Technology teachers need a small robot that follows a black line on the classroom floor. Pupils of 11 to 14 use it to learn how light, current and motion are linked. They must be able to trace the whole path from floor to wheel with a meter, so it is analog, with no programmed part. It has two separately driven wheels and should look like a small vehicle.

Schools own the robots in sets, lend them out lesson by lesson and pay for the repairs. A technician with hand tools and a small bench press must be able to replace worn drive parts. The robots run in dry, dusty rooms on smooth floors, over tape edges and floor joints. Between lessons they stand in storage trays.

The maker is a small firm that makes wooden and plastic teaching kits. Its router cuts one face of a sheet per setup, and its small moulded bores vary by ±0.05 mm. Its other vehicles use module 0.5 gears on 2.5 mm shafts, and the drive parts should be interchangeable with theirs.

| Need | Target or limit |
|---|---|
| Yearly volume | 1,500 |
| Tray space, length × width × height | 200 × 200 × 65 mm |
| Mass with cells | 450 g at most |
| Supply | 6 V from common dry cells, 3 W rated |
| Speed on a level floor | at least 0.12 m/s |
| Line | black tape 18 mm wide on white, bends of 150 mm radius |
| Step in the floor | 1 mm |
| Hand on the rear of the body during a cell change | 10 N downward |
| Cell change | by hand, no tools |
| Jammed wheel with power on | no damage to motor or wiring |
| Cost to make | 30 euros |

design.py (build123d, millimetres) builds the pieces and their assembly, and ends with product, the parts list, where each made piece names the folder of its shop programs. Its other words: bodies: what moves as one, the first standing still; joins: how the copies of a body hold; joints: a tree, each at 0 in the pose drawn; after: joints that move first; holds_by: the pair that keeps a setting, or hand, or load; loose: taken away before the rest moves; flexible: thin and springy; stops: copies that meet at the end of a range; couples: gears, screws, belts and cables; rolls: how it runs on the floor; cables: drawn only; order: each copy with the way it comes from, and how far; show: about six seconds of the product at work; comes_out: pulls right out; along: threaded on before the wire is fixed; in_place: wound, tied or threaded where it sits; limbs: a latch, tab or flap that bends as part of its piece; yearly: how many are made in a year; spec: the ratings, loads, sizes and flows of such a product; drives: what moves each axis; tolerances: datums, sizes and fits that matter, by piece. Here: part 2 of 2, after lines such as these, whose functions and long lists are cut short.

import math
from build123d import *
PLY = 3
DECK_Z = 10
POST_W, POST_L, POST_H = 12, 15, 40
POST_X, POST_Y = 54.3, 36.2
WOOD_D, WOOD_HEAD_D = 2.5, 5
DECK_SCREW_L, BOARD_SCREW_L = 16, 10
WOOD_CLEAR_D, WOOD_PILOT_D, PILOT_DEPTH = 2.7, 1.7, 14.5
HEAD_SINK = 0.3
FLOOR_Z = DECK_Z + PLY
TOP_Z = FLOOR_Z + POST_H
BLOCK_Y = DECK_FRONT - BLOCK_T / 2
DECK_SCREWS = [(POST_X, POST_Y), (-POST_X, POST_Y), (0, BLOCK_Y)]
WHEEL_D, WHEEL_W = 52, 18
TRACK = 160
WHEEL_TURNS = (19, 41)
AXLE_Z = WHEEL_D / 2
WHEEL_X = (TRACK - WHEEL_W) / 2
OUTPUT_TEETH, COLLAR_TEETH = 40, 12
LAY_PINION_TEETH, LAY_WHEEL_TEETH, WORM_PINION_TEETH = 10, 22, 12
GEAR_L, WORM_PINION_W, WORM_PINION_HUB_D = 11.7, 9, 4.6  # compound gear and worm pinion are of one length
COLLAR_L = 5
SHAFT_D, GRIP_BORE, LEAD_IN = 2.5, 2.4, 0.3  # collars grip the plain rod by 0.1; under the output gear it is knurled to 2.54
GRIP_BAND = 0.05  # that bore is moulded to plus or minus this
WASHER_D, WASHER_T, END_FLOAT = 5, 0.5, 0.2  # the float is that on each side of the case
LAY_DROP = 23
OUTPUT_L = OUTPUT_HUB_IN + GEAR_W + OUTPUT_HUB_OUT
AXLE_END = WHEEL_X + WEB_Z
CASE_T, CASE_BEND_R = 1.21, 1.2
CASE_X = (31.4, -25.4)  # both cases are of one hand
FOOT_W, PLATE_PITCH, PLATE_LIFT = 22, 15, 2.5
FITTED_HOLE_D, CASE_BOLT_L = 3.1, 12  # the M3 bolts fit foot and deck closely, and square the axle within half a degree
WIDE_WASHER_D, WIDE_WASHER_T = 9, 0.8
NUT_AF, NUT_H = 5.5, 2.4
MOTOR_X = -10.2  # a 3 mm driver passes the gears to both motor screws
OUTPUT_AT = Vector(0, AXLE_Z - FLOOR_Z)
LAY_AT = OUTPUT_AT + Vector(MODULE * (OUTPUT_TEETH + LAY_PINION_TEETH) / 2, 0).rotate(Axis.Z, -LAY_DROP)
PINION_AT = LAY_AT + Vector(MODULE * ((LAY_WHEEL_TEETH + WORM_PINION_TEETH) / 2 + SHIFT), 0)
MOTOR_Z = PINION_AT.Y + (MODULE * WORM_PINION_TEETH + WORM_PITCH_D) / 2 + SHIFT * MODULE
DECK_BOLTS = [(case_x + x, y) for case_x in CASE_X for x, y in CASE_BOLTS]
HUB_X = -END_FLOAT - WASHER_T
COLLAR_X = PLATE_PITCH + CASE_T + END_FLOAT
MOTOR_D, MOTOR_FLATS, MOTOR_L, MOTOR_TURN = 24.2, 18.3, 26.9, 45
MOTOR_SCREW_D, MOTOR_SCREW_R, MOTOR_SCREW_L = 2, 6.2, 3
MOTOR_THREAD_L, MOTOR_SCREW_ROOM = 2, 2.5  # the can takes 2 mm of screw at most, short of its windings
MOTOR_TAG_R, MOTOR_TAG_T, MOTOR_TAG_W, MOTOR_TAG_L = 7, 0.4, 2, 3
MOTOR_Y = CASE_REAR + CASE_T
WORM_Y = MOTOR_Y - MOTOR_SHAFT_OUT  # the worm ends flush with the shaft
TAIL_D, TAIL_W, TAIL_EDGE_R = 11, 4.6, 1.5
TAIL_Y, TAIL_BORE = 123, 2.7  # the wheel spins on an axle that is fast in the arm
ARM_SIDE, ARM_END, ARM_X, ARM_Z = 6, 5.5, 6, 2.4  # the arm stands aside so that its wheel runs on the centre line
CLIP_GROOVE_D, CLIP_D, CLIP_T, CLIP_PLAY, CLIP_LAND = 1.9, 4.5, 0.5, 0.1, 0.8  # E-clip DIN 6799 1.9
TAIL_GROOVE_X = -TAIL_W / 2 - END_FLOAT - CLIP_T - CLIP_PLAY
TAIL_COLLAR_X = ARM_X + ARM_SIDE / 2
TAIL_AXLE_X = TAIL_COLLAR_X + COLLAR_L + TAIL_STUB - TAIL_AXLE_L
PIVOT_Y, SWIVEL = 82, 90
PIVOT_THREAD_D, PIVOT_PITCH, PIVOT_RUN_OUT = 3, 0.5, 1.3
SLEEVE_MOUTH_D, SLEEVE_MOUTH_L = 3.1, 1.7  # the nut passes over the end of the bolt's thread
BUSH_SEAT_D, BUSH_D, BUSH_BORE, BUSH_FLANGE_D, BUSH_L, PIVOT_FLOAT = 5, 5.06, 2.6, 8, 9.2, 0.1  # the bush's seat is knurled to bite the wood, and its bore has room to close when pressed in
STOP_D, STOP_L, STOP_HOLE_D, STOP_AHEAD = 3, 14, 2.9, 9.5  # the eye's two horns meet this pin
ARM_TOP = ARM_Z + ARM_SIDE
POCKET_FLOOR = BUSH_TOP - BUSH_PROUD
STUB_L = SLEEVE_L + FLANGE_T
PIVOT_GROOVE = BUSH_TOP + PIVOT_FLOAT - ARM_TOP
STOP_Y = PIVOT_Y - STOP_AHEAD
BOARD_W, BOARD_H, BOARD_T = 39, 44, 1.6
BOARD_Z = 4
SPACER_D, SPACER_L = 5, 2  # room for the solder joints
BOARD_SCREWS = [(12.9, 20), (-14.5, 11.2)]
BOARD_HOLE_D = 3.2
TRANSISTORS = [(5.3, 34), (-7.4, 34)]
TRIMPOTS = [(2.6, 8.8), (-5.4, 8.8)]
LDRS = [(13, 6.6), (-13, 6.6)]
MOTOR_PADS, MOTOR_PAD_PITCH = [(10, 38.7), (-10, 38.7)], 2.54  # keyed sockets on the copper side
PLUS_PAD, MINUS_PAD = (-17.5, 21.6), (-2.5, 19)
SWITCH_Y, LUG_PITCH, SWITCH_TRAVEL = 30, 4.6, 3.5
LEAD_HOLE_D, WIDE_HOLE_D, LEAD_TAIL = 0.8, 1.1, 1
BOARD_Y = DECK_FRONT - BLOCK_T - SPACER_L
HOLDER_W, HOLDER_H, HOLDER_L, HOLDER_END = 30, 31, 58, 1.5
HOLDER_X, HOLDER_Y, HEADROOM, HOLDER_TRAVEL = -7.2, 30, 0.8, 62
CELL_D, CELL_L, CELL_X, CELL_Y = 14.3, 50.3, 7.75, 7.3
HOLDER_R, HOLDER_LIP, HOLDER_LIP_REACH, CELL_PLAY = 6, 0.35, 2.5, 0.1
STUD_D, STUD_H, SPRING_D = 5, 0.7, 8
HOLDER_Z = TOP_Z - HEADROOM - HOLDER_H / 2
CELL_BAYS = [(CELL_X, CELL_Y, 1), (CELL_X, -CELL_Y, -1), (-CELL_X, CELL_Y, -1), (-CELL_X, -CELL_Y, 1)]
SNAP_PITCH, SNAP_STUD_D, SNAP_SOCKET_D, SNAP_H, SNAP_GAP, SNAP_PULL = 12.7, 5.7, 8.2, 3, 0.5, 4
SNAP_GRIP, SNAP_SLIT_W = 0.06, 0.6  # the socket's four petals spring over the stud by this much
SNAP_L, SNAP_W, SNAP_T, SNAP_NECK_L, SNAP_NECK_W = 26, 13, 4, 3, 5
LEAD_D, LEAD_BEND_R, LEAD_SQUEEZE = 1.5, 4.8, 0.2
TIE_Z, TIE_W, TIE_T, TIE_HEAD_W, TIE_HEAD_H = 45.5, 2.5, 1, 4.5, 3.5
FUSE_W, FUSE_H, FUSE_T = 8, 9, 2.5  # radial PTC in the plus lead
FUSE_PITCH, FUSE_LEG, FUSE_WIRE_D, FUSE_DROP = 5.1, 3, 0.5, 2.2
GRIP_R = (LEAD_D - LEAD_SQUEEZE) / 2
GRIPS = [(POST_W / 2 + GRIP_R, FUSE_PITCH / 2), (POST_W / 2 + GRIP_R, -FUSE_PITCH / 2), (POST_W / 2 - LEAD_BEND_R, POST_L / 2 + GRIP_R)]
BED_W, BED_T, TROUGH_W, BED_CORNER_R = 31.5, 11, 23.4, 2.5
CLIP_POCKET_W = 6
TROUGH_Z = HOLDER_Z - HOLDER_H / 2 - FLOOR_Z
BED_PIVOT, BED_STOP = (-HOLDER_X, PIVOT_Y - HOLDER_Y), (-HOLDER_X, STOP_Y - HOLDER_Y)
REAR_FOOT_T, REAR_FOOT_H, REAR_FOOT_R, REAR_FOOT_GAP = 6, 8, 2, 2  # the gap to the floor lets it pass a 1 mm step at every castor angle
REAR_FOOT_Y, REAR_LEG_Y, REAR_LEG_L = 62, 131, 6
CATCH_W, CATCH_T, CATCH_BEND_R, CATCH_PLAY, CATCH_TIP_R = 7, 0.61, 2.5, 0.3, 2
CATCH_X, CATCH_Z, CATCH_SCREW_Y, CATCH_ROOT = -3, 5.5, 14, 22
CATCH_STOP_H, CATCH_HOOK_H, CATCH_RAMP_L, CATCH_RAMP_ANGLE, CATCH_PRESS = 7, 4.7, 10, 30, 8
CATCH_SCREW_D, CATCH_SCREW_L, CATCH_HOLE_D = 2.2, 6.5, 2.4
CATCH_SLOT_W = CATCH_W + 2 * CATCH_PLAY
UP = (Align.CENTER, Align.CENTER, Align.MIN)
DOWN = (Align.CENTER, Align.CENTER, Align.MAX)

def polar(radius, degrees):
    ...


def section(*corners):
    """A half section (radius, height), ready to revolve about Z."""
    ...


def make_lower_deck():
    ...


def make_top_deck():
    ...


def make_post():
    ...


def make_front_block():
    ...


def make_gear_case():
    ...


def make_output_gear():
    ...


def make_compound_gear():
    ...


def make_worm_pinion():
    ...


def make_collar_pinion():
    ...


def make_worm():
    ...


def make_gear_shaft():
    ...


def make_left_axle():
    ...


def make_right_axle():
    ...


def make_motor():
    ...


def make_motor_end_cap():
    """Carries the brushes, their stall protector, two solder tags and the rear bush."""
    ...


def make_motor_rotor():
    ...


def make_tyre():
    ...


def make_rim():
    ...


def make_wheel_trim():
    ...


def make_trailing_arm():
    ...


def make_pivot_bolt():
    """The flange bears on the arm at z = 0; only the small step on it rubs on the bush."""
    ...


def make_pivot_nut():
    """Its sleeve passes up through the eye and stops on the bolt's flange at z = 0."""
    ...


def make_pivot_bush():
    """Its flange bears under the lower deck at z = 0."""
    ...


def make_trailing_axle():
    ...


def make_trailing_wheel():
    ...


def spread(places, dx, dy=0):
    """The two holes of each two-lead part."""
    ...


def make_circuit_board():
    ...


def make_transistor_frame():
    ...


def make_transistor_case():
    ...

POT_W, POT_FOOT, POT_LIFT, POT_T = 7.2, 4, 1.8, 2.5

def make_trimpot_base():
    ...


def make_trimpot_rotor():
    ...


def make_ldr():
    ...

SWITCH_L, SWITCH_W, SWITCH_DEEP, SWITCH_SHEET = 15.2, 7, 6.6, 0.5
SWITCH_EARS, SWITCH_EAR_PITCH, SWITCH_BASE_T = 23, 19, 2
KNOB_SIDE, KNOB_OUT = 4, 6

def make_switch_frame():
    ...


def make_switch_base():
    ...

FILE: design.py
def make_switch_slider():
    room = SWITCH_DEEP - SWITCH_SHEET - SWITCH_BASE_T
    with BuildPart() as slider:
        with Locations((-SWITCH_BASE_T, 0, 0)):
            Box(room, SWITCH_L - SWITCH_TRAVEL, SWITCH_W - 2 * SWITCH_SHEET - 0.1, align=(Align.MAX, Align.CENTER, Align.CENTER))
            Box(SWITCH_DEEP - SWITCH_BASE_T + KNOB_OUT, KNOB_SIDE, KNOB_SIDE, align=(Align.MAX, Align.CENTER, Align.CENTER))
        with Locations((-SWITCH_DEEP - KNOB_OUT, 0, 0)):
            with GridLocations(0, 1, 1, 3):
                Cylinder(0.3, KNOB_SIDE, mode=Mode.SUBTRACT)
    return slider.part


# Molex KK 254 two-way header and housing: z from the board's copper side; the header's wall keys and latches the plug
SOCKET_W, SOCKET_BELOW, SOCKET_BASE_T, SOCKET_H = 5.1, 2.7, 3.2, 11.7
SOCKET_WALL_Y, SOCKET_WALL_W, SOCKET_WALL_T, SOCKET_PIN, SOCKET_PIN_H = 2.3, 3.6, 0.8, 0.64, 10.7
PLUG_W, PLUG_T, PLUG_L, PLUG_RIB, PLUG_BARB, PLUG_BARB_L = 5.6, 3.8, 12.8, 0.8, 0.35, 3


def make_motor_socket():
    barb = SOCKET_BASE_T + PLUG_BARB_L
    with BuildPart() as socket:
        with Locations((0, -SOCKET_BELOW, 0)):
            Box(SOCKET_W, SOCKET_BELOW + SOCKET_WALL_Y + SOCKET_WALL_T, SOCKET_BASE_T, align=(Align.CENTER, Align.MIN, Align.MIN))
        with BuildSketch(Plane.YZ):
            with Locations((SOCKET_WALL_Y, 0)):
                Rectangle(SOCKET_WALL_T, SOCKET_H, align=Align.MIN)
            Polygon((SOCKET_WALL_Y, barb), (SOCKET_WALL_Y, barb + PLUG_BARB_L), (SOCKET_WALL_Y - PLUG_BARB, barb + PLUG_BARB), align=None)
        extrude(amount=SOCKET_WALL_W / 2, both=True)
        with Locations((0, 0, SOCKET_PIN_H)):
            with GridLocations(MOTOR_PAD_PITCH, 0, 2, 1):
                Box(SOCKET_PIN, SOCKET_PIN, SOCKET_PIN_H + BOARD_T + LEAD_TAIL, align=DOWN)
    return socket.part


def make_motor_plug():
    with BuildPart() as plug:
        Box(PLUG_W, PLUG_T, PLUG_L, align=UP)
        Box(SOCKET_WALL_W, SOCKET_WALL_Y, PLUG_BARB_L, align=(Align.CENTER, Align.MIN, Align.MIN))
        with GridLocations(PLUG_W - PLUG_RIB, 0, 2, 1):
            Box(PLUG_RIB, SOCKET_WALL_Y + SOCKET_WALL_T, PLUG_L / 2, align=(Align.CENTER, Align.MIN, Align.MIN))
        with GridLocations(MOTOR_PAD_PITCH, 0, 2, 1):
            Box(SOCKET_PIN, SOCKET_PIN, SOCKET_PIN_H - SOCKET_BASE_T + 1, align=UP, mode=Mode.SUBTRACT)
    return plug.part


# ---------------------------------------------------------------- battery

def snap_contacts(stud_side):
    """A stud and a socket that stand on z = 0, the stud on the given side of X."""
    stud = stud_side * SNAP_PITCH / 2
    with BuildPart() as contacts:
        with Locations((stud, 0)):
            Cylinder(SNAP_STUD_D / 2, SNAP_H, align=UP)
        chamfer(contacts.edges().group_by(Axis.Z)[-1], LEAD_IN)
        with Locations((-stud, 0)):
            Cylinder(SNAP_SOCKET_D / 2, SNAP_H, align=UP)
        with Locations((-stud, 0, SNAP_H)):
            CounterSinkHole((SNAP_STUD_D - SNAP_GRIP) / 2, SNAP_STUD_D / 2 + LEAD_IN, SNAP_H - SNAP_GAP, 90)
            with PolarLocations(0, 2, angular_range=180):
                Box(SNAP_SOCKET_D, SNAP_SLIT_W, SNAP_H - SNAP_GAP, align=DOWN, mode=Mode.SUBTRACT)
    return contacts.part


def make_battery_holder():
    bay, inside = CELL_D / 2 + CELL_PLAY, HOLDER_L - 2 * HOLDER_END
    with BuildPart() as holder:
        with BuildSketch():
            RectangleRounded(HOLDER_W, HOLDER_H, HOLDER_R)
        extrude(amount=HOLDER_L / 2, both=True)
        # Two bays, open at the sides; their lips snap over the cells
        with BuildSketch():
            with GridLocations(2 * CELL_X, 0, 2, 1):
                SlotCenterToCenter(2 * CELL_Y, 2 * bay, rotation=90)
            with GridLocations(HOLDER_W, 0, 2, 1):
                Rectangle(HOLDER_W - 2 * CELL_X, 2 * CELL_Y + CELL_D - 2 * HOLDER_LIP)
                Rectangle(HOLDER_W - 2 * (CELL_X + HOLDER_LIP_REACH), HOLDER_H)
        extrude(amount=inside / 2, both=True, mode=Mode.SUBTRACT)
        with GridLocations(HOLDER_W, 0, 2, 1):
            Box(HOLDER_W - 2 * CELL_X + 2, HOLDER_H, HOLDER_L / 3, mode=Mode.SUBTRACT)
        # A stud for each cell's button and a conical spring for its base
        for x, y, way in CELL_BAYS:
            with Locations(Location((x, y, 0), (90 - 90 * way, 0, 0))):
                with Locations((0, 0, inside / 2)):
                    Cylinder(STUD_D / 2, STUD_H, align=DOWN)
                with Locations((0, 0, -inside / 2)):
                    Cone(SPRING_D / 2, STUD_D / 2, inside - STUD_H - CELL_L, align=UP)
        with Locations(Location((0, CELL_Y, -HOLDER_L / 2), (180, 0, 0))):
            add(snap_contacts(1))
    return holder.part


def make_battery_snap():
    """Its contacts stand on z = 0, and its leads leave the cap's neck toward -X."""
    with BuildPart() as snap:
        with BuildSketch():
            SlotOverall(SNAP_L, SNAP_W)
            Rectangle(SNAP_L / 2 + SNAP_NECK_L, SNAP_NECK_W, align=(Align.MAX, Align.CENTER))
        extrude(amount=-SNAP_T)
        add(snap_contacts(-1))
    return snap.part


def make_cable_tie():
    """Drawn tight round the post and over the three leads, with its head on the post's front face and its tail cut off."""
    corners = [Vector(x * POST_W / 2, y * POST_L / 2) for x, y in ((-1, 1), (-1, -1), (1, -1), (1, 1))]
    red_in, red_out, black = (Vector(grip) for grip in GRIPS)
    with BuildPart() as tie:
        with BuildSketch() as room:
            Polygon(*corners[:3], red_out + (GRIP_R, 0), red_in + (GRIP_R, 0), corners[3], black + (0, GRIP_R), align=None)
        with BuildSketch():
            add(room.sketch)
            offset(amount=TIE_T)
        extrude(amount=TIE_W / 2, both=True)
        with Locations((0, -POST_L / 2, 0)):
            Box(TIE_HEAD_W, TIE_HEAD_H, TIE_HEAD_W, align=(Align.CENTER, Align.MAX, Align.CENTER))
        extrude(room.sketch, TIE_HEAD_W, both=True, mode=Mode.SUBTRACT)
    return tie.part


def make_cell():
    with BuildPart() as cell:
        Cylinder(CELL_D / 2, CELL_L - 1.2, align=UP)
        chamfer(cell.edges().filter_by(GeomType.CIRCLE), 0.4)
        Cylinder(2.55, CELL_L, align=UP)
    return cell.part


def make_fuse():
    """The tips of its legs lie on y = 0."""
    with BuildPart() as fuse:
        with BuildSketch():
            with Locations((0, -FUSE_LEG - FUSE_H / 2)):
                RectangleRounded(FUSE_W, FUSE_H, 1.2)
        extrude(amount=FUSE_T)
        with BuildSketch(Plane.XZ):
            with Locations(*spread([(0, FUSE_T / 2)], FUSE_PITCH)):
                Circle(FUSE_WIRE_D / 2)
        extrude(amount=FUSE_LEG + 1)
    return fuse.part


def make_battery_bed():
    flank, open_end = BED_T - TROUGH_Z, (Align.CENTER, Align.MIN)
    with BuildPart() as bed:
        # The holder's rounded corners ride between the trough's sloping flanks
        with BuildSketch(Plane.XZ):
            Rectangle(BED_W, BED_T, align=open_end)
            Polygon((-TROUGH_W / 2, TROUGH_Z), (TROUGH_W / 2, TROUGH_Z), (TROUGH_W / 2 + flank, BED_T), (-TROUGH_W / 2 - flank, BED_T), align=None, mode=Mode.SUBTRACT)
            with Locations((CATCH_X, CATCH_Z)):
                Rectangle(CATCH_SLOT_W, BED_T, align=open_end, mode=Mode.SUBTRACT)
        extrude(amount=-HOLDER_L)
        # Room for the catch to dip, and for the pivot's clip to slide in from the rear
        for x, y, width, floor in ((CATCH_X, CATCH_ROOT, CATCH_SLOT_W, 0), (*BED_STOP, CLIP_POCKET_W, POCKET_FLOOR - FLOOR_Z)):
            with BuildSketch(Plane.XY.offset(floor)):
                with Locations((x, y - BED_CORNER_R)):
                    RectangleRounded(width, HOLDER_L, BED_CORNER_R, align=open_end)
            extrude(amount=BED_T, mode=Mode.SUBTRACT)
        for place, d in ((BED_PIVOT, BUSH_SEAT_D), (BED_STOP, STOP_HOLE_D), ((CATCH_X, CATCH_SCREW_Y), WOOD_PILOT_D)):
            with Locations(place):
                Hole(d / 2)
    return bed.part


def make_rear_foot():
    """Its bar lies on the lower deck at z = 0, and its leg hangs down behind the castor's swing."""
    leg, bottom = REAR_LEG_Y - REAR_FOOT_Y, REAR_FOOT_GAP - FLOOR_Z
    end = leg + REAR_LEG_L
    with BuildPart() as foot:
        with BuildSketch(Plane.YZ) as side:
            Polygon((0, 0), (leg, 0), (leg, bottom), (end, bottom), (end, REAR_FOOT_H), (0, REAR_FOOT_H), align=None)
            fillet(side.vertices().filter_by(lambda v: v.X > 1), REAR_FOOT_R)
        extrude(amount=REAR_FOOT_T)
    return foot.part


def make_holder_catch():
    """Its underside lies on z = 0, and its stop bears on the holder at y = 0."""
    half, middle = CATCH_T / 2, CATCH_BEND_R + CATCH_T / 2
    hook, round_over = HOLDER_L + CATCH_PLAY + half, middle * math.tan(math.radians(45 + CATCH_RAMP_ANGLE / 2))
    peak = Vector(hook, CATCH_HOOK_H + round_over)
    tip = peak + polar(round_over + CATCH_RAMP_L, -CATCH_RAMP_ANGLE)
    with BuildPart() as catch:
        with BuildSketch(Plane.YZ):
            with BuildLine():
                FilletPolyline((-half, CATCH_STOP_H), (-half, half), (hook, half), peak, tip, radius=middle)
            trace(line_width=CATCH_T)
        extrude(amount=CATCH_W / 2, both=True)
        fillet([catch.edges().sort_by_distance((side * CATCH_W / 2, tip.X, tip.Y))[0] for side in (-1, 1)], CATCH_TIP_R)
        with Locations((0, CATCH_SCREW_Y)):
            Hole(CATCH_HOLE_D / 2)
    return catch.part


# ---------------------------------------------------------------- standard fasteners

def cross_recess(width, top):
    with BuildPart() as recess:
        with BuildSketch(Plane.XY.offset(top)):
            Rectangle(width, width / 5)
            Rectangle(width / 5, width)
        extrude(amount=-width / 2.4)
        with Locations((0, 0, top)):
            Cone(width / 5, width / 1.9, width / 2.4, align=DOWN, mode=Mode.INTERSECT)
    return recess.part


def make_wood_screw(length):
    r, head = WOOD_D / 2, WOOD_HEAD_D / 2
    with BuildPart() as screw:
        revolve(section((0, 0), (head, 0), (r, r - head), (r, 3 - length), (0.1, -length), (0, -length)))
        add(cross_recess(3, 0), mode=Mode.SUBTRACT)
    return screw.part


def make_pan_screw(d, length, head_d, head_h):
    with BuildPart() as screw:
        Cylinder(head_d / 2, head_h, align=UP)
        fillet(screw.edges().group_by(Axis.Z)[-1], head_h / 2)
        Cylinder(d / 2, length, align=DOWN)
        chamfer(screw.edges().group_by(Axis.Z)[0], d / 8)
        add(cross_recess(d, head_h), mode=Mode.SUBTRACT)
    return screw.part


def make_tapping_screw():
    r, head_r, head_h = CATCH_SCREW_D / 2, 2.1, 1.8
    with BuildPart() as screw:
        revolve(section((0, head_h), (head_r, head_h), (head_r, 0), (r, 0), (r, head_h - CATCH_SCREW_L), (0.2, -CATCH_SCREW_L), (0, -CATCH_SCREW_L)))
        fillet(screw.edges().group_by(Axis.Z)[-1], head_h / 2)
        add(cross_recess(CATCH_SCREW_D, head_h), mode=Mode.SUBTRACT)
    return screw.part


def make_nut():
    with BuildPart() as nut:
        with BuildSketch():
            RegularPolygon(NUT_AF / 2, 6, major_radius=False)
        extrude(amount=NUT_H)
        revolve(section((1.5, 0), (NUT_AF / 2, 0), (NUT_AF / 2 + 0.7, 0.4), (NUT_AF / 2 + 0.7, NUT_H - 0.4), (NUT_AF / 2, NUT_H), (1.5, NUT_H)), mode=Mode.INTERSECT)
    return nut.part


def make_clip():
    """An E-clip, open toward +X."""
    with BuildPart() as clip:
        with BuildSketch():
            Circle(CLIP_D / 2)
            Circle(CLIP_GROOVE_D / 2, mode=Mode.SUBTRACT)
            Rectangle(CLIP_D, 0.85 * CLIP_GROOVE_D, align=(Align.MIN, Align.CENTER), mode=Mode.SUBTRACT)
        extrude(amount=CLIP_T)
    return clip.part


def make_stop_pin():
    with BuildPart() as pin:
        Cylinder(STOP_D / 2, STOP_L, align=UP)
        chamfer(pin.edges().filter_by(GeomType.CIRCLE), LEAD_IN)
    return pin.part


def make_washer(bore, outside, thickness):
    with BuildPart() as washer:
        Cylinder(outside / 2, thickness, align=UP)
        Hole(bore / 2)
    return washer.part


# ---------------------------------------------------------------- where the pieces stand

CASES = [Pos(x, 0, FLOOR_Z) for x in CASE_X]
ALONG_X, ALONG_MINUS_X = Location(Plane.YZ), Location(Plane((0, 0, 0), (0, 1, 0), (-1, 0, 0)))
FLIP = Rot(180, 0, 0)
BOARD = Pos(0, BOARD_Y, BOARD_Z) * Location(Plane.XZ)
SWITCH = BOARD * Pos(-BOARD_W / 2, SWITCH_Y, BOARD_T / 2)
HOLDER = Pos(HOLDER_X, HOLDER_Y + HOLDER_L / 2, HOLDER_Z) * Location(Plane.XZ)
SNAP = HOLDER * Pos(0, CELL_Y, -HOLDER_L / 2 - SNAP_H - SNAP_GAP)
TIE = Pos(-POST_X, POST_Y, TIE_Z)
FUSE = TIE * Pos(POST_W / 2, 0, -FUSE_DROP) * ALONG_X
WHEELS = [Pos(side * WHEEL_X, 0, AXLE_Z) * way * Rot(0, 0, turn) for side, way, turn in zip((1, -1), (ALONG_X, ALONG_MINUS_X), WHEEL_TURNS)]
TAIL = Pos(0, TAIL_Y, TAIL_D / 2) * ALONG_X
MOTORS = [case * Pos(MOTOR_X, MOTOR_Y, MOTOR_Z) * Location(Plane.XZ) * Rot(0, 0, MOTOR_TURN) for case in CASES]
WORMS = [case * Location(Plane((MOTOR_X, WORM_Y, MOTOR_Z), (0, 0, -1), (0, 1, 0))) for case in CASES]
BED = Pos(HOLDER_X, HOLDER_Y, FLOOR_Z)
CATCH = BED * Pos(CATCH_X, 0, CATCH_Z)
PIVOT = Pos(0, PIVOT_Y, ARM_TOP)
SOCKETS = [BOARD * Pos(*place) * Rot(0, 180, 0) for place in MOTOR_PADS]

# Tooth meets gap at each mesh
LAY_TURN = 180 / LAY_WHEEL_TEETH
OUTPUT_TURN = -LAY_DROP + 180 / OUTPUT_TEETH + (180 - LAY_DROP - LAY_TURN) * LAY_PINION_TEETH / OUTPUT_TEETH


def on_shaft(case, at, x, turn=0):
    return case * Pos(x, at.X, at.Y) * ALONG_X * Rot(0, 0, turn)


def on_board(place, turn=0):
    return BOARD * Pos(*place, BOARD_T) * Rot(0, 0, turn)


def lead(d, colour, *points, carried=0):
    """A hook-up wire through points of the chassis; the first ones may be carried by the battery's snap."""
    way = [Vector(p) for p in points]
    heading = [(way[min(k + 1, len(way) - 1)] - way[max(k - 1, 0)]).normalized() for k in range(len(way))]
    return {"d": d, "finish": f"{colour} plastic",
            "through": [["battery snap" if k < carried else "chassis", tuple(p), tuple(h)] for k, (p, h) in enumerate(zip(way, heading))]}


def motor_lead(side, plus, colour, *between):
    """From a motor's tag to its plug behind the front block."""
    tag = (MOTORS[side] * Pos(MOTOR_TAG_R if plus else -MOTOR_TAG_R, 0, -MOTOR_L - MOTOR_TAG_L)).position
    outward = math.copysign(MOTOR_PAD_PITCH / 2, MOTOR_PADS[side][0])
    end = (SOCKETS[side] * Pos(0, 0, SOCKET_BASE_T + PLUG_L)).position + (outward if plus else -outward, 0, 0)
    return lead(1.2, colour, tag, tag + (0, 1, 0), *between, end + (0, 3, 0), end)


def from_snap(row):
    """Out of the snap's neck, in its upper (1) or lower (-1) row."""
    start = (SNAP * Pos(-SNAP_L / 2 - SNAP_NECK_L, row * (LEAD_D + LEAD_SQUEEZE) / 2, -SNAP_T / 2)).position
    return [start, start - (2, 0, 0)]


def bend(start, heading, toward):
    """A quarter turn of a battery lead, after its start."""
    return [start + (Vector(heading) * math.sin(a) + Vector(toward) * (1 - math.cos(a))) * LEAD_BEND_R for a in (math.pi / 6, math.pi / 3, math.pi / 2)]


def into_tie(grip, side):
    """From the given side of the post, over and down through the tie."""
    top, bottom = ((TIE * Pos(*grip, z * TIE_W / 3)).position for z in (1, -1))
    return [*bend(top, ABOVE, side)[::-1], top, bottom]


def to_fuse(grip, side):
    """A red lead through the tie to one of the fuse's legs."""
    return [*into_tie(grip, side), (FUSE * Pos(grip[1], 0, (FUSE_T - FUSE_WIRE_D) / 2)).position]


def round_post(grip):
    """The black lead down through the tie, and round the post's inner corner toward the front."""
    down = into_tie(grip, REAR)
    across = bend(down[-1], BELOW, LEFT)
    return [*down, *across, *bend(across[-1], LEFT, FRONT)]


def to_pad(pad):
    end = on_board(pad).position
    return [end - (0, 0.8, 0), end]


def copies(name, *numbers):
    return [f"{name}-{n}" for n in numbers]


def drive_bodies(side, n):
    output, lay, worm = 3 * n - 2, 3 * n - 1, 3 * n
    return {
        f"{side} wheel": [f"{side.title()} axle-1", f"Output gear-{n}", f"Collar pinion-{output}", f"Thrust washer-{output}", f"Rim-{n}", f"Wheel trim-{n}", f"Tyre-{n}"],
        f"{side} lay shaft": [f"Gear shaft-{2 * n - 1}", f"Compound gear-{n}", f"Collar pinion-{lay}", f"Thrust washer-{lay}"],
        f"{side} worm shaft": [f"Gear shaft-{2 * n}", f"Worm pinion-{n}", f"Collar pinion-{worm}", f"Thrust washer-{worm}"],
        f"{side} rotor": [f"Motor rotor-{n}", f"Worm-{n}"],
    }


def drive_joins(side, n):
    wheel, lay, worm, rotor = drive_bodies(side, n).values()
    pressed = [[shaft[0], hub, "press"] for shaft in (wheel, lay, worm) for hub in shaft[1:3]]
    # The trim's pegs and the disc round them are bonded to the rim with two-part acrylic adhesive
    # The tyre is stretched over its rim and holds by friction
    return pressed + [[*rotor, "press"], [wheel[0], f"Rim-{n}", "press"], [f"Tyre-{n}", f"Rim-{n}", "press"], [f"Wheel trim-{n}", f"Rim-{n}", "glue"]]


def drive_joints(side, n):
    shafts = [(name, on_shaft(CASES[n - 1], at, PLATE_PITCH / 2), [1, 0, 0]) for name, at in (("wheel", OUTPUT_AT), ("lay shaft", LAY_AT), ("worm shaft", PINION_AT))]
    return [{"name": f"{side} {name}", "type": "hinge", "on": "chassis", "moves": f"{side} {name}", "at": tuple(place.position), "axis": axis}
            for name, place, axis in shafts + [("rotor", MOTORS[n - 1], [0, 1, 0])]]


def drive_couples(side, n):
    return [
        {"follows": f"{side} lay shaft", "drive": f"{side} wheel", "ratio": -OUTPUT_TEETH / LAY_PINION_TEETH, "between": [f"Compound gear-{n}", f"Output gear-{n}"]},
        {"follows": f"{side} worm shaft", "drive": f"{side} lay shaft", "ratio": -LAY_WHEEL_TEETH / WORM_PINION_TEETH, "between": [f"Worm pinion-{n}", f"Compound gear-{n}"]},
        {"follows": f"{side} rotor", "drive": f"{side} worm shaft", "ratio": WORM_PINION_TEETH, "between": [f"Worm-{n}", f"Worm pinion-{n}"]},
    ]


def put(names, way=None, travel=None):
    return {"put": names, "from": way, "travel": travel} if way else {"put": names}


LEFT, RIGHT, FRONT, REAR, ABOVE, BELOW = [1, 0, 0], [-1, 0, 0], [0, -1, 0], [0, 1, 0], [0, 0, 1], [0, 0, -1]


def gearbox_steps(side, n, out):
    """Every hub is pressed at the bench, with the far end of its shaft on the anvil, so that no press force passes through the case."""
    wheel, lay, worm, rotor = drive_bodies(side, n).values()
    shafts = {"axle": wheel, "lay shaft": lay, "worm shaft": worm}
    return {"group": f"{side} gearbox", "steps": [
        put([f"Gear case-{n}"]),
        {"group": f"{side} motor", "steps": [put([f"Motor-{n}", f"Motor end cap-{n}", rotor[0]]), put([rotor[1]], FRONT, 12)]},
        put([f"@{side} motor"], REAR, 15),
        # Each gear goes on from its own end of the shaft; an output gear and the axle's collar are set by sleeves that bottom on the axle's end
        *[{"group": f"geared {side} {name}", "steps": [put([shaft[0]]), put([shaft[1]], RIGHT, 60), put([shaft[3]], LEFT, 60)]} for name, shaft in shafts.items()],
        # The three geared shafts are laid in mesh in a nest, greased, and pushed through the plates together
        {"group": f"{side} train", "steps": [
            put([f"@geared {side} axle"]),
            put([f"@geared {side} lay shaft"], [0, *tuple((LAY_AT - OUTPUT_AT).normalized())[:2]], 8),
            put([f"@geared {side} worm shaft"], REAR, 8),
        ]},
        put([f"@{side} train"], RIGHT, 65),
        put([wheel[2], lay[2], worm[2]], LEFT, 40),
        # The worm is lowered into its pinion on a 0.05 paper strip, and the motor's screws clamp it there
        put(copies("Motor screw", 2 * n - 1, 2 * n), FRONT, 35),
        {"group": f"{side} road wheel", "steps": [put([f"Rim-{n}"]), put([f"Wheel trim-{n}"], out, 10), put([f"Tyre-{n}"], out, 20)]},
        put([f"@{side} road wheel"], out, 20),
    ]}


SIDES = [("left", 1), ("right", 2)]
RED = "#d81e3c"
MOTOR_UNIT = "brushed DC motor, size 260 flat can, 6 V, 7.5 ohm, 7000 rpm, 2 mm shaft knurled to 2.04, built-in PTC stall protector (1.5 ohm, holds 0.25 A, trips by 0.5 A)"
SWITCH_UNIT = "miniature DPDT slide switch 2 A with detent and solder lugs"
TRIMPOT_UNIT = "trimmer potentiometer RM-065 5k"
TRANSISTOR_UNIT = "TIP122 NPN Darlington transistor TO-220 100 V 5 A"

if __name__ == "__main__":
    post, case, worm = make_post(), make_gear_case(), make_worm()
    motor, end_cap, rotor = make_motor(), make_motor_end_cap(), make_motor_rotor()
    output_gear, compound_gear, worm_pinion, collar = make_output_gear(), make_compound_gear(), make_worm_pinion(), make_collar_pinion()
    gear_shaft, rim, trim, tyre = make_gear_shaft(), make_rim(), make_wheel_trim(), make_tyre()
    transistor_frame, transistor_case, ldr = make_transistor_frame(), make_transistor_case(), make_ldr()
    trimpot_base, trimpot_rotor, cell, nut = make_trimpot_base(), make_trimpot_rotor(), make_cell(), make_nut()
    deck_screw, board_screw = make_wood_screw(DECK_SCREW_L), make_wood_screw(BOARD_SCREW_L)
    case_bolt, motor_screw = make_pan_screw(3, CASE_BOLT_L, 5.6, 2.4), make_pan_screw(MOTOR_SCREW_D, MOTOR_SCREW_L, 4, 1.6)
    washer, wide_washer = make_washer(2.7, WASHER_D, WASHER_T), make_washer(3.2, WIDE_WASHER_D, WIDE_WASHER_T)
    spacer, clip = make_washer(WOOD_CLEAR_D, SPACER_D, SPACER_L), make_clip()
    socket, plug = make_motor_socket(), make_motor_plug()
    shafts = (OUTPUT_AT, LAY_AT, PINION_AT)
    transistors = [on_board(place, turn) for place, turn in zip(TRANSISTORS, (0, 180))]
    head_proud = (WOOD_HEAD_D - BOARD_HOLE_D) / 2

    assembly = Compound(children=[
        Pos(0, 0, DECK_Z) * make_lower_deck(),  # Lower deck-1
        Pos(0, 0, TOP_Z) * make_top_deck(),  # Top deck-1
        *[Pos(side * POST_X, POST_Y, FLOOR_Z) * post for side in (1, -1)],  # Post
        Pos(0, BLOCK_Y, DECK_Z) * make_front_block(),  # Front block-1
        *[Pos(x, y, TOP_Z + PLY - HEAD_SINK) * deck_screw for x, y in DECK_SCREWS],  # Top screw
        *[Pos(x, y, DECK_Z + HEAD_SINK) * FLIP * deck_screw for x, y in DECK_SCREWS],  # Bottom screw
        *[place * case for place in CASES],  # Gear case
        *[Pos(x, y, DECK_Z - WIDE_WASHER_T) * wide_washer for x, y in DECK_BOLTS],  # Case washer
        *[Pos(x, y, DECK_Z - WIDE_WASHER_T) * FLIP * case_bolt for x, y in DECK_BOLTS],  # Case bolt
        *[Pos(x, y, FLOOR_Z + CASE_T) * nut for x, y in DECK_BOLTS],  # Case nut
        *[place * motor for place in MOTORS],  # Motor
        *[place * end_cap for place in MOTORS],  # Motor end cap
        *[place * rotor for place in MOTORS],  # Motor rotor
        *[place * Pos(side * MOTOR_SCREW_R, 0, CASE_T) * motor_screw for place in MOTORS for side in (1, -1)],  # Motor screw

        *[place * worm for place in WORMS],  # Worm
        *[on_shaft(place, PINION_AT, HUB_X - GEAR_L) * worm_pinion for place in CASES],  # Worm pinion
        *[on_shaft(place, LAY_AT, HUB_X - GEAR_L, LAY_TURN) * compound_gear for place in CASES],  # Compound gear
        *[on_shaft(place, OUTPUT_AT, HUB_X - OUTPUT_L, OUTPUT_TURN) * output_gear for place in CASES],  # Output gear
        *[on_shaft(place, at, HUB_X - GEAR_L) * gear_shaft for place in CASES for at in shafts[1:]],  # Gear shaft
        *[on_shaft(place, at, HUB_X) * washer for place in CASES for at in shafts],  # Thrust washer
        *[on_shaft(place, at, COLLAR_X + COLLAR_L) * FLIP * collar for place in CASES for at in shafts],  # Collar pinion
        Pos(AXLE_END, 0, AXLE_Z) * ALONG_MINUS_X * make_left_axle(),  # Left axle-1
        Pos(-AXLE_END, 0, AXLE_Z) * ALONG_X * make_right_axle(),  # Right axle-1
        *[place * rim for place in WHEELS],  # Rim
        *[place * trim for place in WHEELS],  # Wheel trim
        *[place * tyre for place in WHEELS],  # Tyre
        Pos(0, PIVOT_Y, ARM_Z) * make_trailing_arm(),  # Trailing arm-1
        PIVOT * make_pivot_bolt(),  # Pivot bolt-1
        PIVOT * make_pivot_nut(),  # Pivot nut-1
        PIVOT * Rot(0, 0, -90) * Pos(0, 0, PIVOT_GROOVE + CLIP_PLAY / 2) * clip,  # Clip-1
        Pos(0, PIVOT_Y, DECK_Z) * make_pivot_bush(),  # Pivot bush-1
        Pos(0, STOP_Y, POCKET_FLOOR - STOP_L) * make_stop_pin(),  # Stop pin-1
        TAIL * Pos(0, 0, TAIL_AXLE_X) * make_trailing_axle(),  # Trailing axle-1
        TAIL * Pos(0, 0, -TAIL_W / 2) * make_trailing_wheel(),  # Trailing wheel-1
        TAIL * Pos(0, 0, TAIL_GROOVE_X + CLIP_PLAY / 2) * clip,  # Clip-2
        TAIL * Pos(0, 0, ARM_X - ARM_SIDE / 2 - WASHER_T) * washer,  # Thrust washer-7
        TAIL * Pos(0, 0, TAIL_COLLAR_X + COLLAR_L) * FLIP * collar,  # Collar pinion-7
        BOARD * make_circuit_board(),  # Circuit board-1
        *[BOARD * Pos(x, y, -SPACER_L) * spacer for x, y in BOARD_SCREWS],  # Board spacer
        *[on_board(place, 30) * Pos(0, 0, head_proud) * board_screw for place in BOARD_SCREWS],  # Board screw
        *[place * transistor_frame for place in transistors],  # Transistor frame
        *[place * transistor_case for place in transistors],  # Transistor case
        *[on_board(place) * trimpot_base for place in TRIMPOTS],  # Trimpot base
        *[on_board(place) * trimpot_rotor for place in TRIMPOTS],  # Trimpot rotor
        *[on_board(place) * ldr for place in LDRS],  # LDR
        SWITCH * make_switch_frame(),  # Switch frame-1
        SWITCH * make_switch_base(),  # Switch base-1
        SWITCH * Pos(0, SWITCH_TRAVEL / 2, 0) * make_switch_slider(),  # Switch slider-1
        *[place * socket for place in SOCKETS],  # Motor socket
        *[place * Pos(0, 0, SOCKET_BASE_T) * plug for place in SOCKETS],  # Motor plug
        BED * make_battery_bed(),  # Battery bed-1
        Pos(HOLDER_X + BED_W / 2, REAR_FOOT_Y, FLOOR_Z) * make_rear_foot(),  # Rear foot-1
        CATCH * make_holder_catch(),  # Holder catch-1
        CATCH * Pos(0, CATCH_SCREW_Y, CATCH_T) * make_tapping_screw(),  # Catch screw-1
        HOLDER * make_battery_holder(),  # Battery holder-1
        SNAP * make_battery_snap(),  # Battery snap-1
        FUSE * make_fuse(),  # Fuse-1
        TIE * make_cable_tie(),  # Cable tie-1
        *[HOLDER * Location((x, y, 0), (90 - 90 * way, 0, 0)) * Pos(0, 0, HOLDER_L / 2 - HOLDER_END - STUD_H - CELL_L) * cell for x, y, way in CELL_BAYS],  # Cell
    ])

product = {
    "name": "Two-wheeled analog line follower",
    "yearly": 1500,
    "pieces": {
        "Lower deck": {"folder": "lower_deck", "material": "plywood", "finish": "beech"},
        "Top deck": {"folder": "top_deck", "material": "plywood", "finish": "beech"},
        "Post": {"folder": "post", "material": "pine", "finish": "pine"},
        "Front block": {"folder": "front_block", "material": "pine", "finish": "pine"},
        "Trailing arm": {"folder": "trailing_arm", "material": "plywood", "finish": "pine"},
        "Battery bed": {"folder": "battery_bed", "material": "pine", "finish": "pine"},
        "Rear foot": {"folder": "rear_foot", "material": "plywood", "finish": "pine"},
        "Holder catch": {"folder": "holder_catch", "material": "stainless spring steel 301", "finish": "stainless steel", "flexible": True},
        "Pivot bolt": {"folder": "pivot_bolt", "material": "steel C45", "finish": "steel",
                       "threads": [{"male": True, "d": PIVOT_THREAD_D, "pitch": PIVOT_PITCH, "from": [0, 0, -STUB_L], "to": [0, 0, -PIVOT_RUN_OUT]}]},
        "Pivot nut": {"folder": "pivot_nut", "material": "steel C45", "finish": "steel",
                      "threads": [{"male": False, "d": PIVOT_THREAD_D, "pitch": PIVOT_PITCH, "from": [0, 0, -SLEEVE_MOUTH_L], "to": [0, 0, -STUB_L]}]},
        "Pivot bush": {"folder": "pivot_bush", "material": "acetal (POM)", "finish": "white plastic"},
        "Gear case": {"folder": "gear_case", "material": "galvanised steel DX51D", "finish": "zinc steel"},
        "Worm": {"folder": "worm", "material": "acetal (POM)", "finish": "white plastic"},
        "Worm pinion": {"folder": "worm_pinion", "material": "PA6", "finish": "white plastic"},
        "Compound gear": {"folder": "compound_gear", "material": "acetal (POM)", "finish": "white plastic"},
        "Output gear": {"folder": "output_gear", "material": "PA6", "finish": "white plastic"},
        "Collar pinion": {"folder": "collar_pinion", "material": "acetal (POM)", "finish": "white plastic"},
        "Gear shaft": {"folder": "gear_shaft", "material": "steel C45", "finish": "steel"},
        "Left axle": {"folder": "left_axle", "material": "steel C45", "finish": "steel"},
        "Right axle": {"folder": "right_axle", "material": "steel C45", "finish": "steel"},
        "Trailing axle": {"folder": "trailing_axle", "material": "steel C45", "finish": "steel"},
        "Rim": {"folder": "rim", "material": "ABS", "finish": "black plastic"},
        "Wheel trim": {"folder": "wheel_trim", "material": "ABS", "finish": "chrome"},
        "Tyre": {"folder": "tyre", "material": "rubber NR", "finish": "black rubber"},
        "Trailing wheel": {"folder": "trailing_wheel", "material": "acetal (POM)", "finish": "black plastic"},
        "Circuit board": {"folder": "circuit_board", "material": "FR4", "finish": "#c5832f plastic"},
        "Motor": {"bought": MOTOR_UNIT, "material": "steel", "finish": "zinc steel", "grams": 25,
                  "threads": [{"male": False, "d": MOTOR_SCREW_D, "pitch": 0.4, "from": [x, 0, 0], "to": [x, 0, -MOTOR_THREAD_L]} for x in (MOTOR_SCREW_R, -MOTOR_SCREW_R)]},
        "Motor end cap": {"bought": MOTOR_UNIT, "material": "PA6", "finish": "#e2d8b0 plastic", "grams": 2},
        "Motor rotor": {"bought": MOTOR_UNIT, "material": "steel", "finish": "steel", "grams": 1},
        "Transistor frame": {"bought": TRANSISTOR_UNIT, "material": "copper", "finish": "tin", "grams": 1.3},
        "Transistor case": {"bought": TRANSISTOR_UNIT, "material": "epoxy", "finish": "black plastic", "grams": 0.6},
        "Trimpot base": {"bought": TRIMPOT_UNIT, "finish": "#1450a8 plastic", "grams": 0.25},
        "Trimpot rotor": {"bought": TRIMPOT_UNIT, "finish": "#e4e4cc plastic", "grams": 0.05},
        "LDR": {"bought": "light-dependent resistor GL5516, 5 mm", "finish": "#d9a79a plastic", "grams": 0.2},
        "Switch frame": {"bought": SWITCH_UNIT, "material": "steel", "finish": "nickel", "grams": 1.2},
        "Switch base": {"bought": SWITCH_UNIT, "finish": "#4a3020 plastic", "grams": 0.6},
        "Switch slider": {"bought": SWITCH_UNIT, "finish": "black plastic", "grams": 0.4},
        "Battery holder": {"bought": "battery holder 4 x AA, two by two, 6 V, with spring contacts and 9 V snap terminals", "material": "ABS", "finish": "black plastic", "grams": 12},
        "Battery snap": {"bought": "9 V battery snap connector, rigid moulded cap, 2 A, with 250 mm leads", "material": "ABS", "finish": "black plastic", "grams": 2},
        "Cable tie": {"bought": "nylon cable tie 2.5 x 100", "material": "PA6", "finish": "black plastic", "grams": 0.25, "flexible": True},
        "Cell": {"bought": "CELL AA", "finish": "#27468c plastic", "grams": 23},
        "Fuse": {"bought": "resettable PTC fuse MF-R110, holds 1.1 A, trips at 2.2 A", "finish": "#d8a820 plastic", "grams": 0.4},
        "Motor socket": {"bought": "Molex KK 254 two-way polarised header 22-27-2021, 4 A", "material": "PA6", "finish": "white plastic", "grams": 0.2},
        "Motor plug": {"bought": "Molex KK 254 two-way keyed housing 22-01-3027 with crimp contacts, 4 A", "material": "PA6", "finish": "white plastic", "grams": 0.3},
        "Top screw": {"bought": f"WOOD {WOOD_D}x{DECK_SCREW_L}", "finish": "brass"},
        "Bottom screw": {"bought": f"WOOD {WOOD_D}x{DECK_SCREW_L}"},
        "Board screw": {"bought": f"WOOD {WOOD_D}x{BOARD_SCREW_L}", "finish": "brass"},
        "Board spacer": {"bought": "nylon spacer 2.7 x 5 x 2", "material": "PA6", "finish": "white plastic", "grams": 0.03},
        "Case washer": {"bought": "wide washer DIN 9021 M3, 3.2 x 9 x 0.8", "material": "steel", "finish": "zinc steel", "grams": 0.35},
        "Case bolt": {"bought": f"ISO7045 M3x{CASE_BOLT_L}"},
        # The case nuts and the motor screws are set with medium threadlocker
        "Case nut": {"bought": "ISO4032 M3"},
        "Motor screw": {"bought": f"ISO7045 M2x{MOTOR_SCREW_L}"},
        "Thrust washer": {"bought": "small washer ISO 7092 M2.5, 2.7 x 5 x 0.5", "material": "steel", "finish": "zinc steel", "grams": 0.055},
        "Clip": {"bought": f"DIN6799 {CLIP_GROOVE_D}"},
        "Stop pin": {"bought": f"ISO2338 {STOP_D}x{STOP_L}"},
        "Catch screw": {"bought": f"TAPPING {CATCH_SCREW_D}x{CATCH_SCREW_L}"},
    },
    "bodies": {
        "chassis": ["Lower deck-1"],
        **drive_bodies(*SIDES[0]),
        **drive_bodies(*SIDES[1]),
        "castor arm": ["Trailing arm-1", "Pivot bolt-1", "Pivot nut-1", "Trailing axle-1", "Thrust washer-7", "Collar pinion-7", *copies("Clip", 1, 2)],
        "castor wheel": ["Trailing wheel-1"],
        "battery": ["Battery holder-1", *copies("Cell", 1, 2, 3, 4)],
        "battery snap": ["Battery snap-1"],
        "switch": ["Switch slider-1"],
        "left trimmer": ["Trimpot rotor-1"],
        "right trimmer": ["Trimpot rotor-2"],
    },
    "joins": [
        *drive_joins(*SIDES[0]),
        *drive_joins(*SIDES[1]),
        *[[name, "Lower deck-1", "glue"] for name in ("Post-1", "Post-2", "Front block-1", "Battery bed-1")],
        *[["Rear foot-1", wood, "glue"] for wood in ("Lower deck-1", "Battery bed-1")],
        # Bush and stop pin pass through deck and bed, and dowel the two together
        *[[name, wood, "press"] for name in ("Pivot bush-1", "Stop pin-1") for wood in ("Lower deck-1", "Battery bed-1")],
        ["Clip-1", "Pivot bolt-1", "snap"],
        ["Clip-2", "Trailing axle-1", "snap"],
        *[[name, "Trailing arm-1", "glue"] for name in ("Pivot bolt-1", "Pivot nut-1", "Trailing axle-1")],
        ["Trailing axle-1", "Collar pinion-7", "press"],
        *[[f"{part}-{n}", "Circuit board-1", "solder"] for part in ("Transistor frame", "Trimpot base", "LDR", "Motor socket") for n in (1, 2)],
        *[[f"Motor plug-{n}", f"Motor socket-{n}", "snap"] for n in (1, 2)],
        ["Switch base-1", "Circuit board-1", "solder"],
        *[[name, "Circuit board-1", "glue"] for name in copies("Board spacer", 1, 2)],
        # The fuse lies on a dab of glue; a red lead is soldered to each leg, and the joints are sleeved
        ["Fuse-1", "Post-2", "glue"],
        ["Cable tie-1", "Post-2", "tie"],
        *[[name, "Battery holder-1", "snap"] for name in copies("Cell", 1, 2, 3, 4)],
    ],
    "joints": [
        *drive_joints(*SIDES[0]),
        *drive_joints(*SIDES[1]),
        # With 0.9 N on the tail the pivot rubs with 1.1 N mm greased (2.2 dry), and the wheel's side grip steers it with 7 N mm
        {"name": "swivel", "type": "hinge", "on": "chassis", "moves": "castor arm", "at": [0, PIVOT_Y, DECK_Z + BUSH_L / 2], "axis": [0, 0, 1], "range": [-SWIVEL, SWIVEL]},
        {"name": "trailing wheel", "type": "hinge", "on": "castor arm", "moves": "castor wheel", "at": [0, TAIL_Y, TAIL_D / 2], "axis": [1, 0, 0]},
        {"name": "battery", "type": "slide", "on": "chassis", "moves": "battery", "at": tuple(HOLDER.position), "axis": REAR, "range": [0, HOLDER_TRAVEL],
         "comes_out": True, "after": {"catch": CATCH_PRESS}, "holds_by": ["Holder catch-1", "Battery holder-1"]},
        {"name": "snap", "type": "slide", "on": "battery", "moves": "battery snap", "at": tuple(SNAP.position), "axis": REAR, "range": [0, SNAP_PULL],
         "loose": True, "holds_by": ["Battery snap-1", "Battery holder-1"]},
        {"name": "switch", "type": "slide", "on": "chassis", "moves": "switch", "at": tuple((SWITCH * Pos(-SWITCH_DEEP / 2, 0, 0)).position), "axis": [0, 0, -1],
         "range": [0, SWITCH_TRAVEL], "holds_by": ["Switch slider-1", "Switch base-1"]},
        *[{"name": f"{side} trimmer", "type": "hinge", "on": "chassis", "moves": f"{side} trimmer", "at": tuple((on_board(TRIMPOTS[n - 1]) * Pos(0, 0, POT_LIFT + POT_T / 2)).position),
           "axis": [0, 1, 0], "range": [-105, 105], "holds_by": [f"Trimpot rotor-{n}", f"Trimpot base-{n}"]} for side, n in SIDES],
    ],
    "limbs": [{"name": "catch", "of": "Holder catch-1", "box": [[-CATCH_W, CATCH_ROOT, -1], [CATCH_W, HOLDER_L + 2 * CATCH_RAMP_L, 2 * CATCH_HOOK_H]],
               "at": tuple((CATCH * Pos(0, CATCH_ROOT, 0)).position), "axis": RIGHT, "range": [0, CATCH_PRESS]}],
    "stops": [
        *[{"joint": "swivel", "at": end, "between": ["Trailing arm-1", "Stop pin-1"]} for end in (-SWIVEL, SWIVEL)],
        {"joint": "battery", "at": 0, "between": ["Battery holder-1", "Holder catch-1"]},
        *[{"joint": "switch", "at": end, "between": ["Switch slider-1", "Switch frame-1"]} for end in (0, SWITCH_TRAVEL)],
    ],
    "couples": [*drive_couples(*SIDES[0]), *drive_couples(*SIDES[1])],
    # The Darlington and the cells' resistance leave 4.8 V for the motor and its protector. It gives 1.1 mN m at 0.25 A and 2.7 mN m stalled at 0.53 A,
    # through 88 : 1 at a quarter efficiency. On a level floor it draws 0.15 A and turns the wheel at 53 rpm, which is 0.145 m/s.
    "drives": [{"joint": f"{side} wheel", "by": [f"Motor-{n}", f"Motor rotor-{n}"], "rated": 0.024, "peak": 0.06, "speed": 320} for side, n in SIDES],
    "rolls": {"along": FRONT, "wheels": [["left wheel", "Tyre-1"], ["right wheel", "Tyre-2"], ["trailing wheel", "Trailing wheel-1"]]},
    # One rail: 6 V from four AA cells, 0.5 A at rated load and 1.05 A with both motors stalled, by the snap, the fuse and the red and black leads to J1.
    # The fuse guards the leads against a short; a jammed motor is cut off by its own protector, on paper and with fresh cells only. The slide switch SW1 breaks the plus lead and so stops both drives.
    # Left motor: Q2 (TIP122, 5 A) with flyback diode D2, by its red and green leads and plug to J3; LDR R4 and trimmer RV2 set its base current.
    # Right motor: Q1 with D1, by its red and green leads and plug to J2; LDR R3 and trimmer RV1 set its base current.
    "cables": [
        # The snap's tail has slack to be pulled off and laid aside; from the tie forward the leads never move, and run outboard of the gears
        lead(LEAD_D, RED, *from_snap(1), (-34, 93, 45), (-44, 85, 46), (-48, 70, 48.5), (-47.7, 55, 51), *to_fuse(GRIPS[0], REAR), carried=2),
        lead(LEAD_D, RED, *to_fuse(GRIPS[1], FRONT)[::-1], (-48, 20, 50.7), (-51.5, 7, 48.2), (-55.7, -2, 45.5), (-56, -9, 42.5), (-54, -16, 38),
             (-49, -21.5, 34.5), (-39, -27, 30.5), (-28, -29.5, 28), (-21.5, -28.5, 26.6), (-18.2, -25.3, 25.8), *to_pad(PLUS_PAD)),
        lead(LEAD_D, "black", *from_snap(-1), (-34, 93, 43.2), (-44.5, 85, 44), (-49.8, 71, 47), (-52.7, 58, 50.7), *round_post(GRIPS[2]),
             (-43.8, 33, 41.5), (-45, 25, 44.5), (-46.5, 13, 47), (-45.5, 2, 47.3), (-40, -8, 46.8), (-34.5, -16, 45.5), (-31.5, -23, 44), (-28, -27.5, 41.5),
             (-22.5, -30, 39), (-14.5, -30.5, 35.5), (-8.5, -29.5, 30.5), (-3.9, -26.2, 24.9), *to_pad(MINUS_PAD), carried=2),
        motor_lead(0, True, "red", (31, 63.5, 31.5), (37.5, 59, 30), (40.5, 45, 27), (43.5, 35, 27.5), (45.5, 31, 33), (45, 30.5, 40), (42, 25, 44.5), (24, 12, 44.5), (14, 5, 43.2)),
        motor_lead(0, False, "green", (24, 66, 21), (38, 62, 22), (42, 47, 30), (42.5, 36, 33), (43, 32, 39), (40, 27, 44), (21, 14, 44.5), (11, 6, 43.2)),
        motor_lead(1, True, "red", (-30.5, 63.5, 37), (-30.5, 58, 42), (-30.5, 30, 43), (-26, 13, 43.5), (-14, 5, 43)),
        motor_lead(1, False, "green", (-40, 66, 27), (-37, 65, 38), (-34, 56, 44), (-27.5, 30, 44.5), (-22, 14, 44), (-11, 6.5, 43)),
    ],
    "order": [
        put(["Lower deck-1"]),
        put(["Battery bed-1"], ABOVE, 10),
        put(["Pivot bush-1"], BELOW, 12),
        put(["Stop pin-1"], ABOVE, 16),
        put(["Holder catch-1"], ABOVE, 10),
        put(["Catch screw-1"], ABOVE, 12),
        put(["Rear foot-1"], ABOVE, 12),
        gearbox_steps(*SIDES[0], LEFT),
        gearbox_steps(*SIDES[1], RIGHT),
        put(["@left gearbox"], ABOVE, 35),
        put(["@right gearbox"], ABOVE, 35),
        put(copies("Case washer", 1, 2, 3, 4), BELOW, 5),
        put(copies("Case bolt", 1, 2, 3, 4), BELOW, 14),
        {"put": copies("Case nut", 1, 2, 3, 4), "path": [[0, 0, 7.5], [-8, 0, 0], [0, -35, 0]]},
        put(["Post-1", "Post-2", "Front block-1"], ABOVE, 35),
        put(copies("Bottom screw", 1, 2, 3), BELOW, 18),
        {"group": "castor", "steps": [
            put(["Trailing arm-1"]),
            put(["Pivot bolt-1"], ABOVE, 8),
            put(["Pivot nut-1"], BELOW, 8),
            put(["Trailing axle-1"], LEFT, 15),
            put(["Collar pinion-7"], LEFT, 10),
            *[put([name], RIGHT, 8) for name in ("Thrust washer-7", "Trailing wheel-1")],
            put(["Clip-2"], FRONT, 8),
        ]},
        put(["@castor"], BELOW, 15),
        put(["Clip-1"], REAR, 12),
        {"group": "control board", "steps": [
            put(["Circuit board-1"]),
            put(copies("Motor socket", 1, 2), REAR, 5),
            *[put([f"Trimpot base-{n}", f"Trimpot rotor-{n}"], FRONT, 10) for n in (1, 2)],
            *[put([f"Transistor frame-{n}", f"Transistor case-{n}"], FRONT, 20) for n in (1, 2)],
            put(["LDR-1", "LDR-2"], FRONT, 10),
            put(["Switch frame-1", "Switch base-1", "Switch slider-1"], RIGHT, 10),
            put(["Board spacer-1", "Board spacer-2"], REAR, 5),
        ]},
        put(["@control board"], FRONT, 20),
        put(["Board screw-1", "Board screw-2"], FRONT, 25),
        put(copies("Motor plug", 1, 2), REAR, 9),
        {"group": "battery", "steps": [
            put(["Battery holder-1"]),
            *[put([f"Cell-{n}"], LEFT if x > 0 else RIGHT, 20) for n, (x, _, _) in enumerate(CELL_BAYS, 1)],
        ]},
        put(["@battery"], ABOVE, 40),
        put(["Battery snap-1"], REAR, 10),
        put(["Fuse-1"], ABOVE, 25),
        {"put": ["Cable tie-1"], "in_place": "tied"},
        put(["Top deck-1"], ABOVE, 10),
        put(copies("Top screw", 1, 2, 3), ABOVE, 18),
    ],
    # The trimmers go from 2.5 k down to 1.8 k, where 0.7 mA saturates a Darlington over white (LDR 2 k) and it is off over black (8 k).
    "show": [
        {"move": {"switch": SWITCH_TRAVEL}, "seconds": 0.6},
        {"move": {"left trimmer": -30, "right trimmer": 30}, "seconds": 0.6},
        {"move": {"roll": 150}, "seconds": 1.2, "steady": True},
        {"move": {"roll": 290, "swivel": 35}, "seconds": 1.2, "steady": True},
        {"move": {"roll": 460, "swivel": -35}, "seconds": 1.5, "steady": True},
        {"move": {"roll": 580, "swivel": 0}, "seconds": 1, "steady": True},
    ],
    "tolerances": {name: {"features": [{"at": [GRIP_BORE / 2, 0, length / 2], "size": [-GRIP_BAND, GRIP_BAND]}]}
                   for name, length in (("Collar pinion", COLLAR_L), ("Output gear", OUTPUT_L))},
    # It carries no payload; the load is a hand that steadies the rear of the deck while the cells are changed.
    "spec": {"grams": 320, "size": [TRACK + WHEEL_W, None, TOP_Z + PLY], "volts": 6, "watts": 3,
             "loads": [{"on": "Lower deck-1", "newtons": 10, "way": BELOW, "at": [0, HOLDER_Y + HOLDER_L + 1, FLOOR_Z]}]},
}
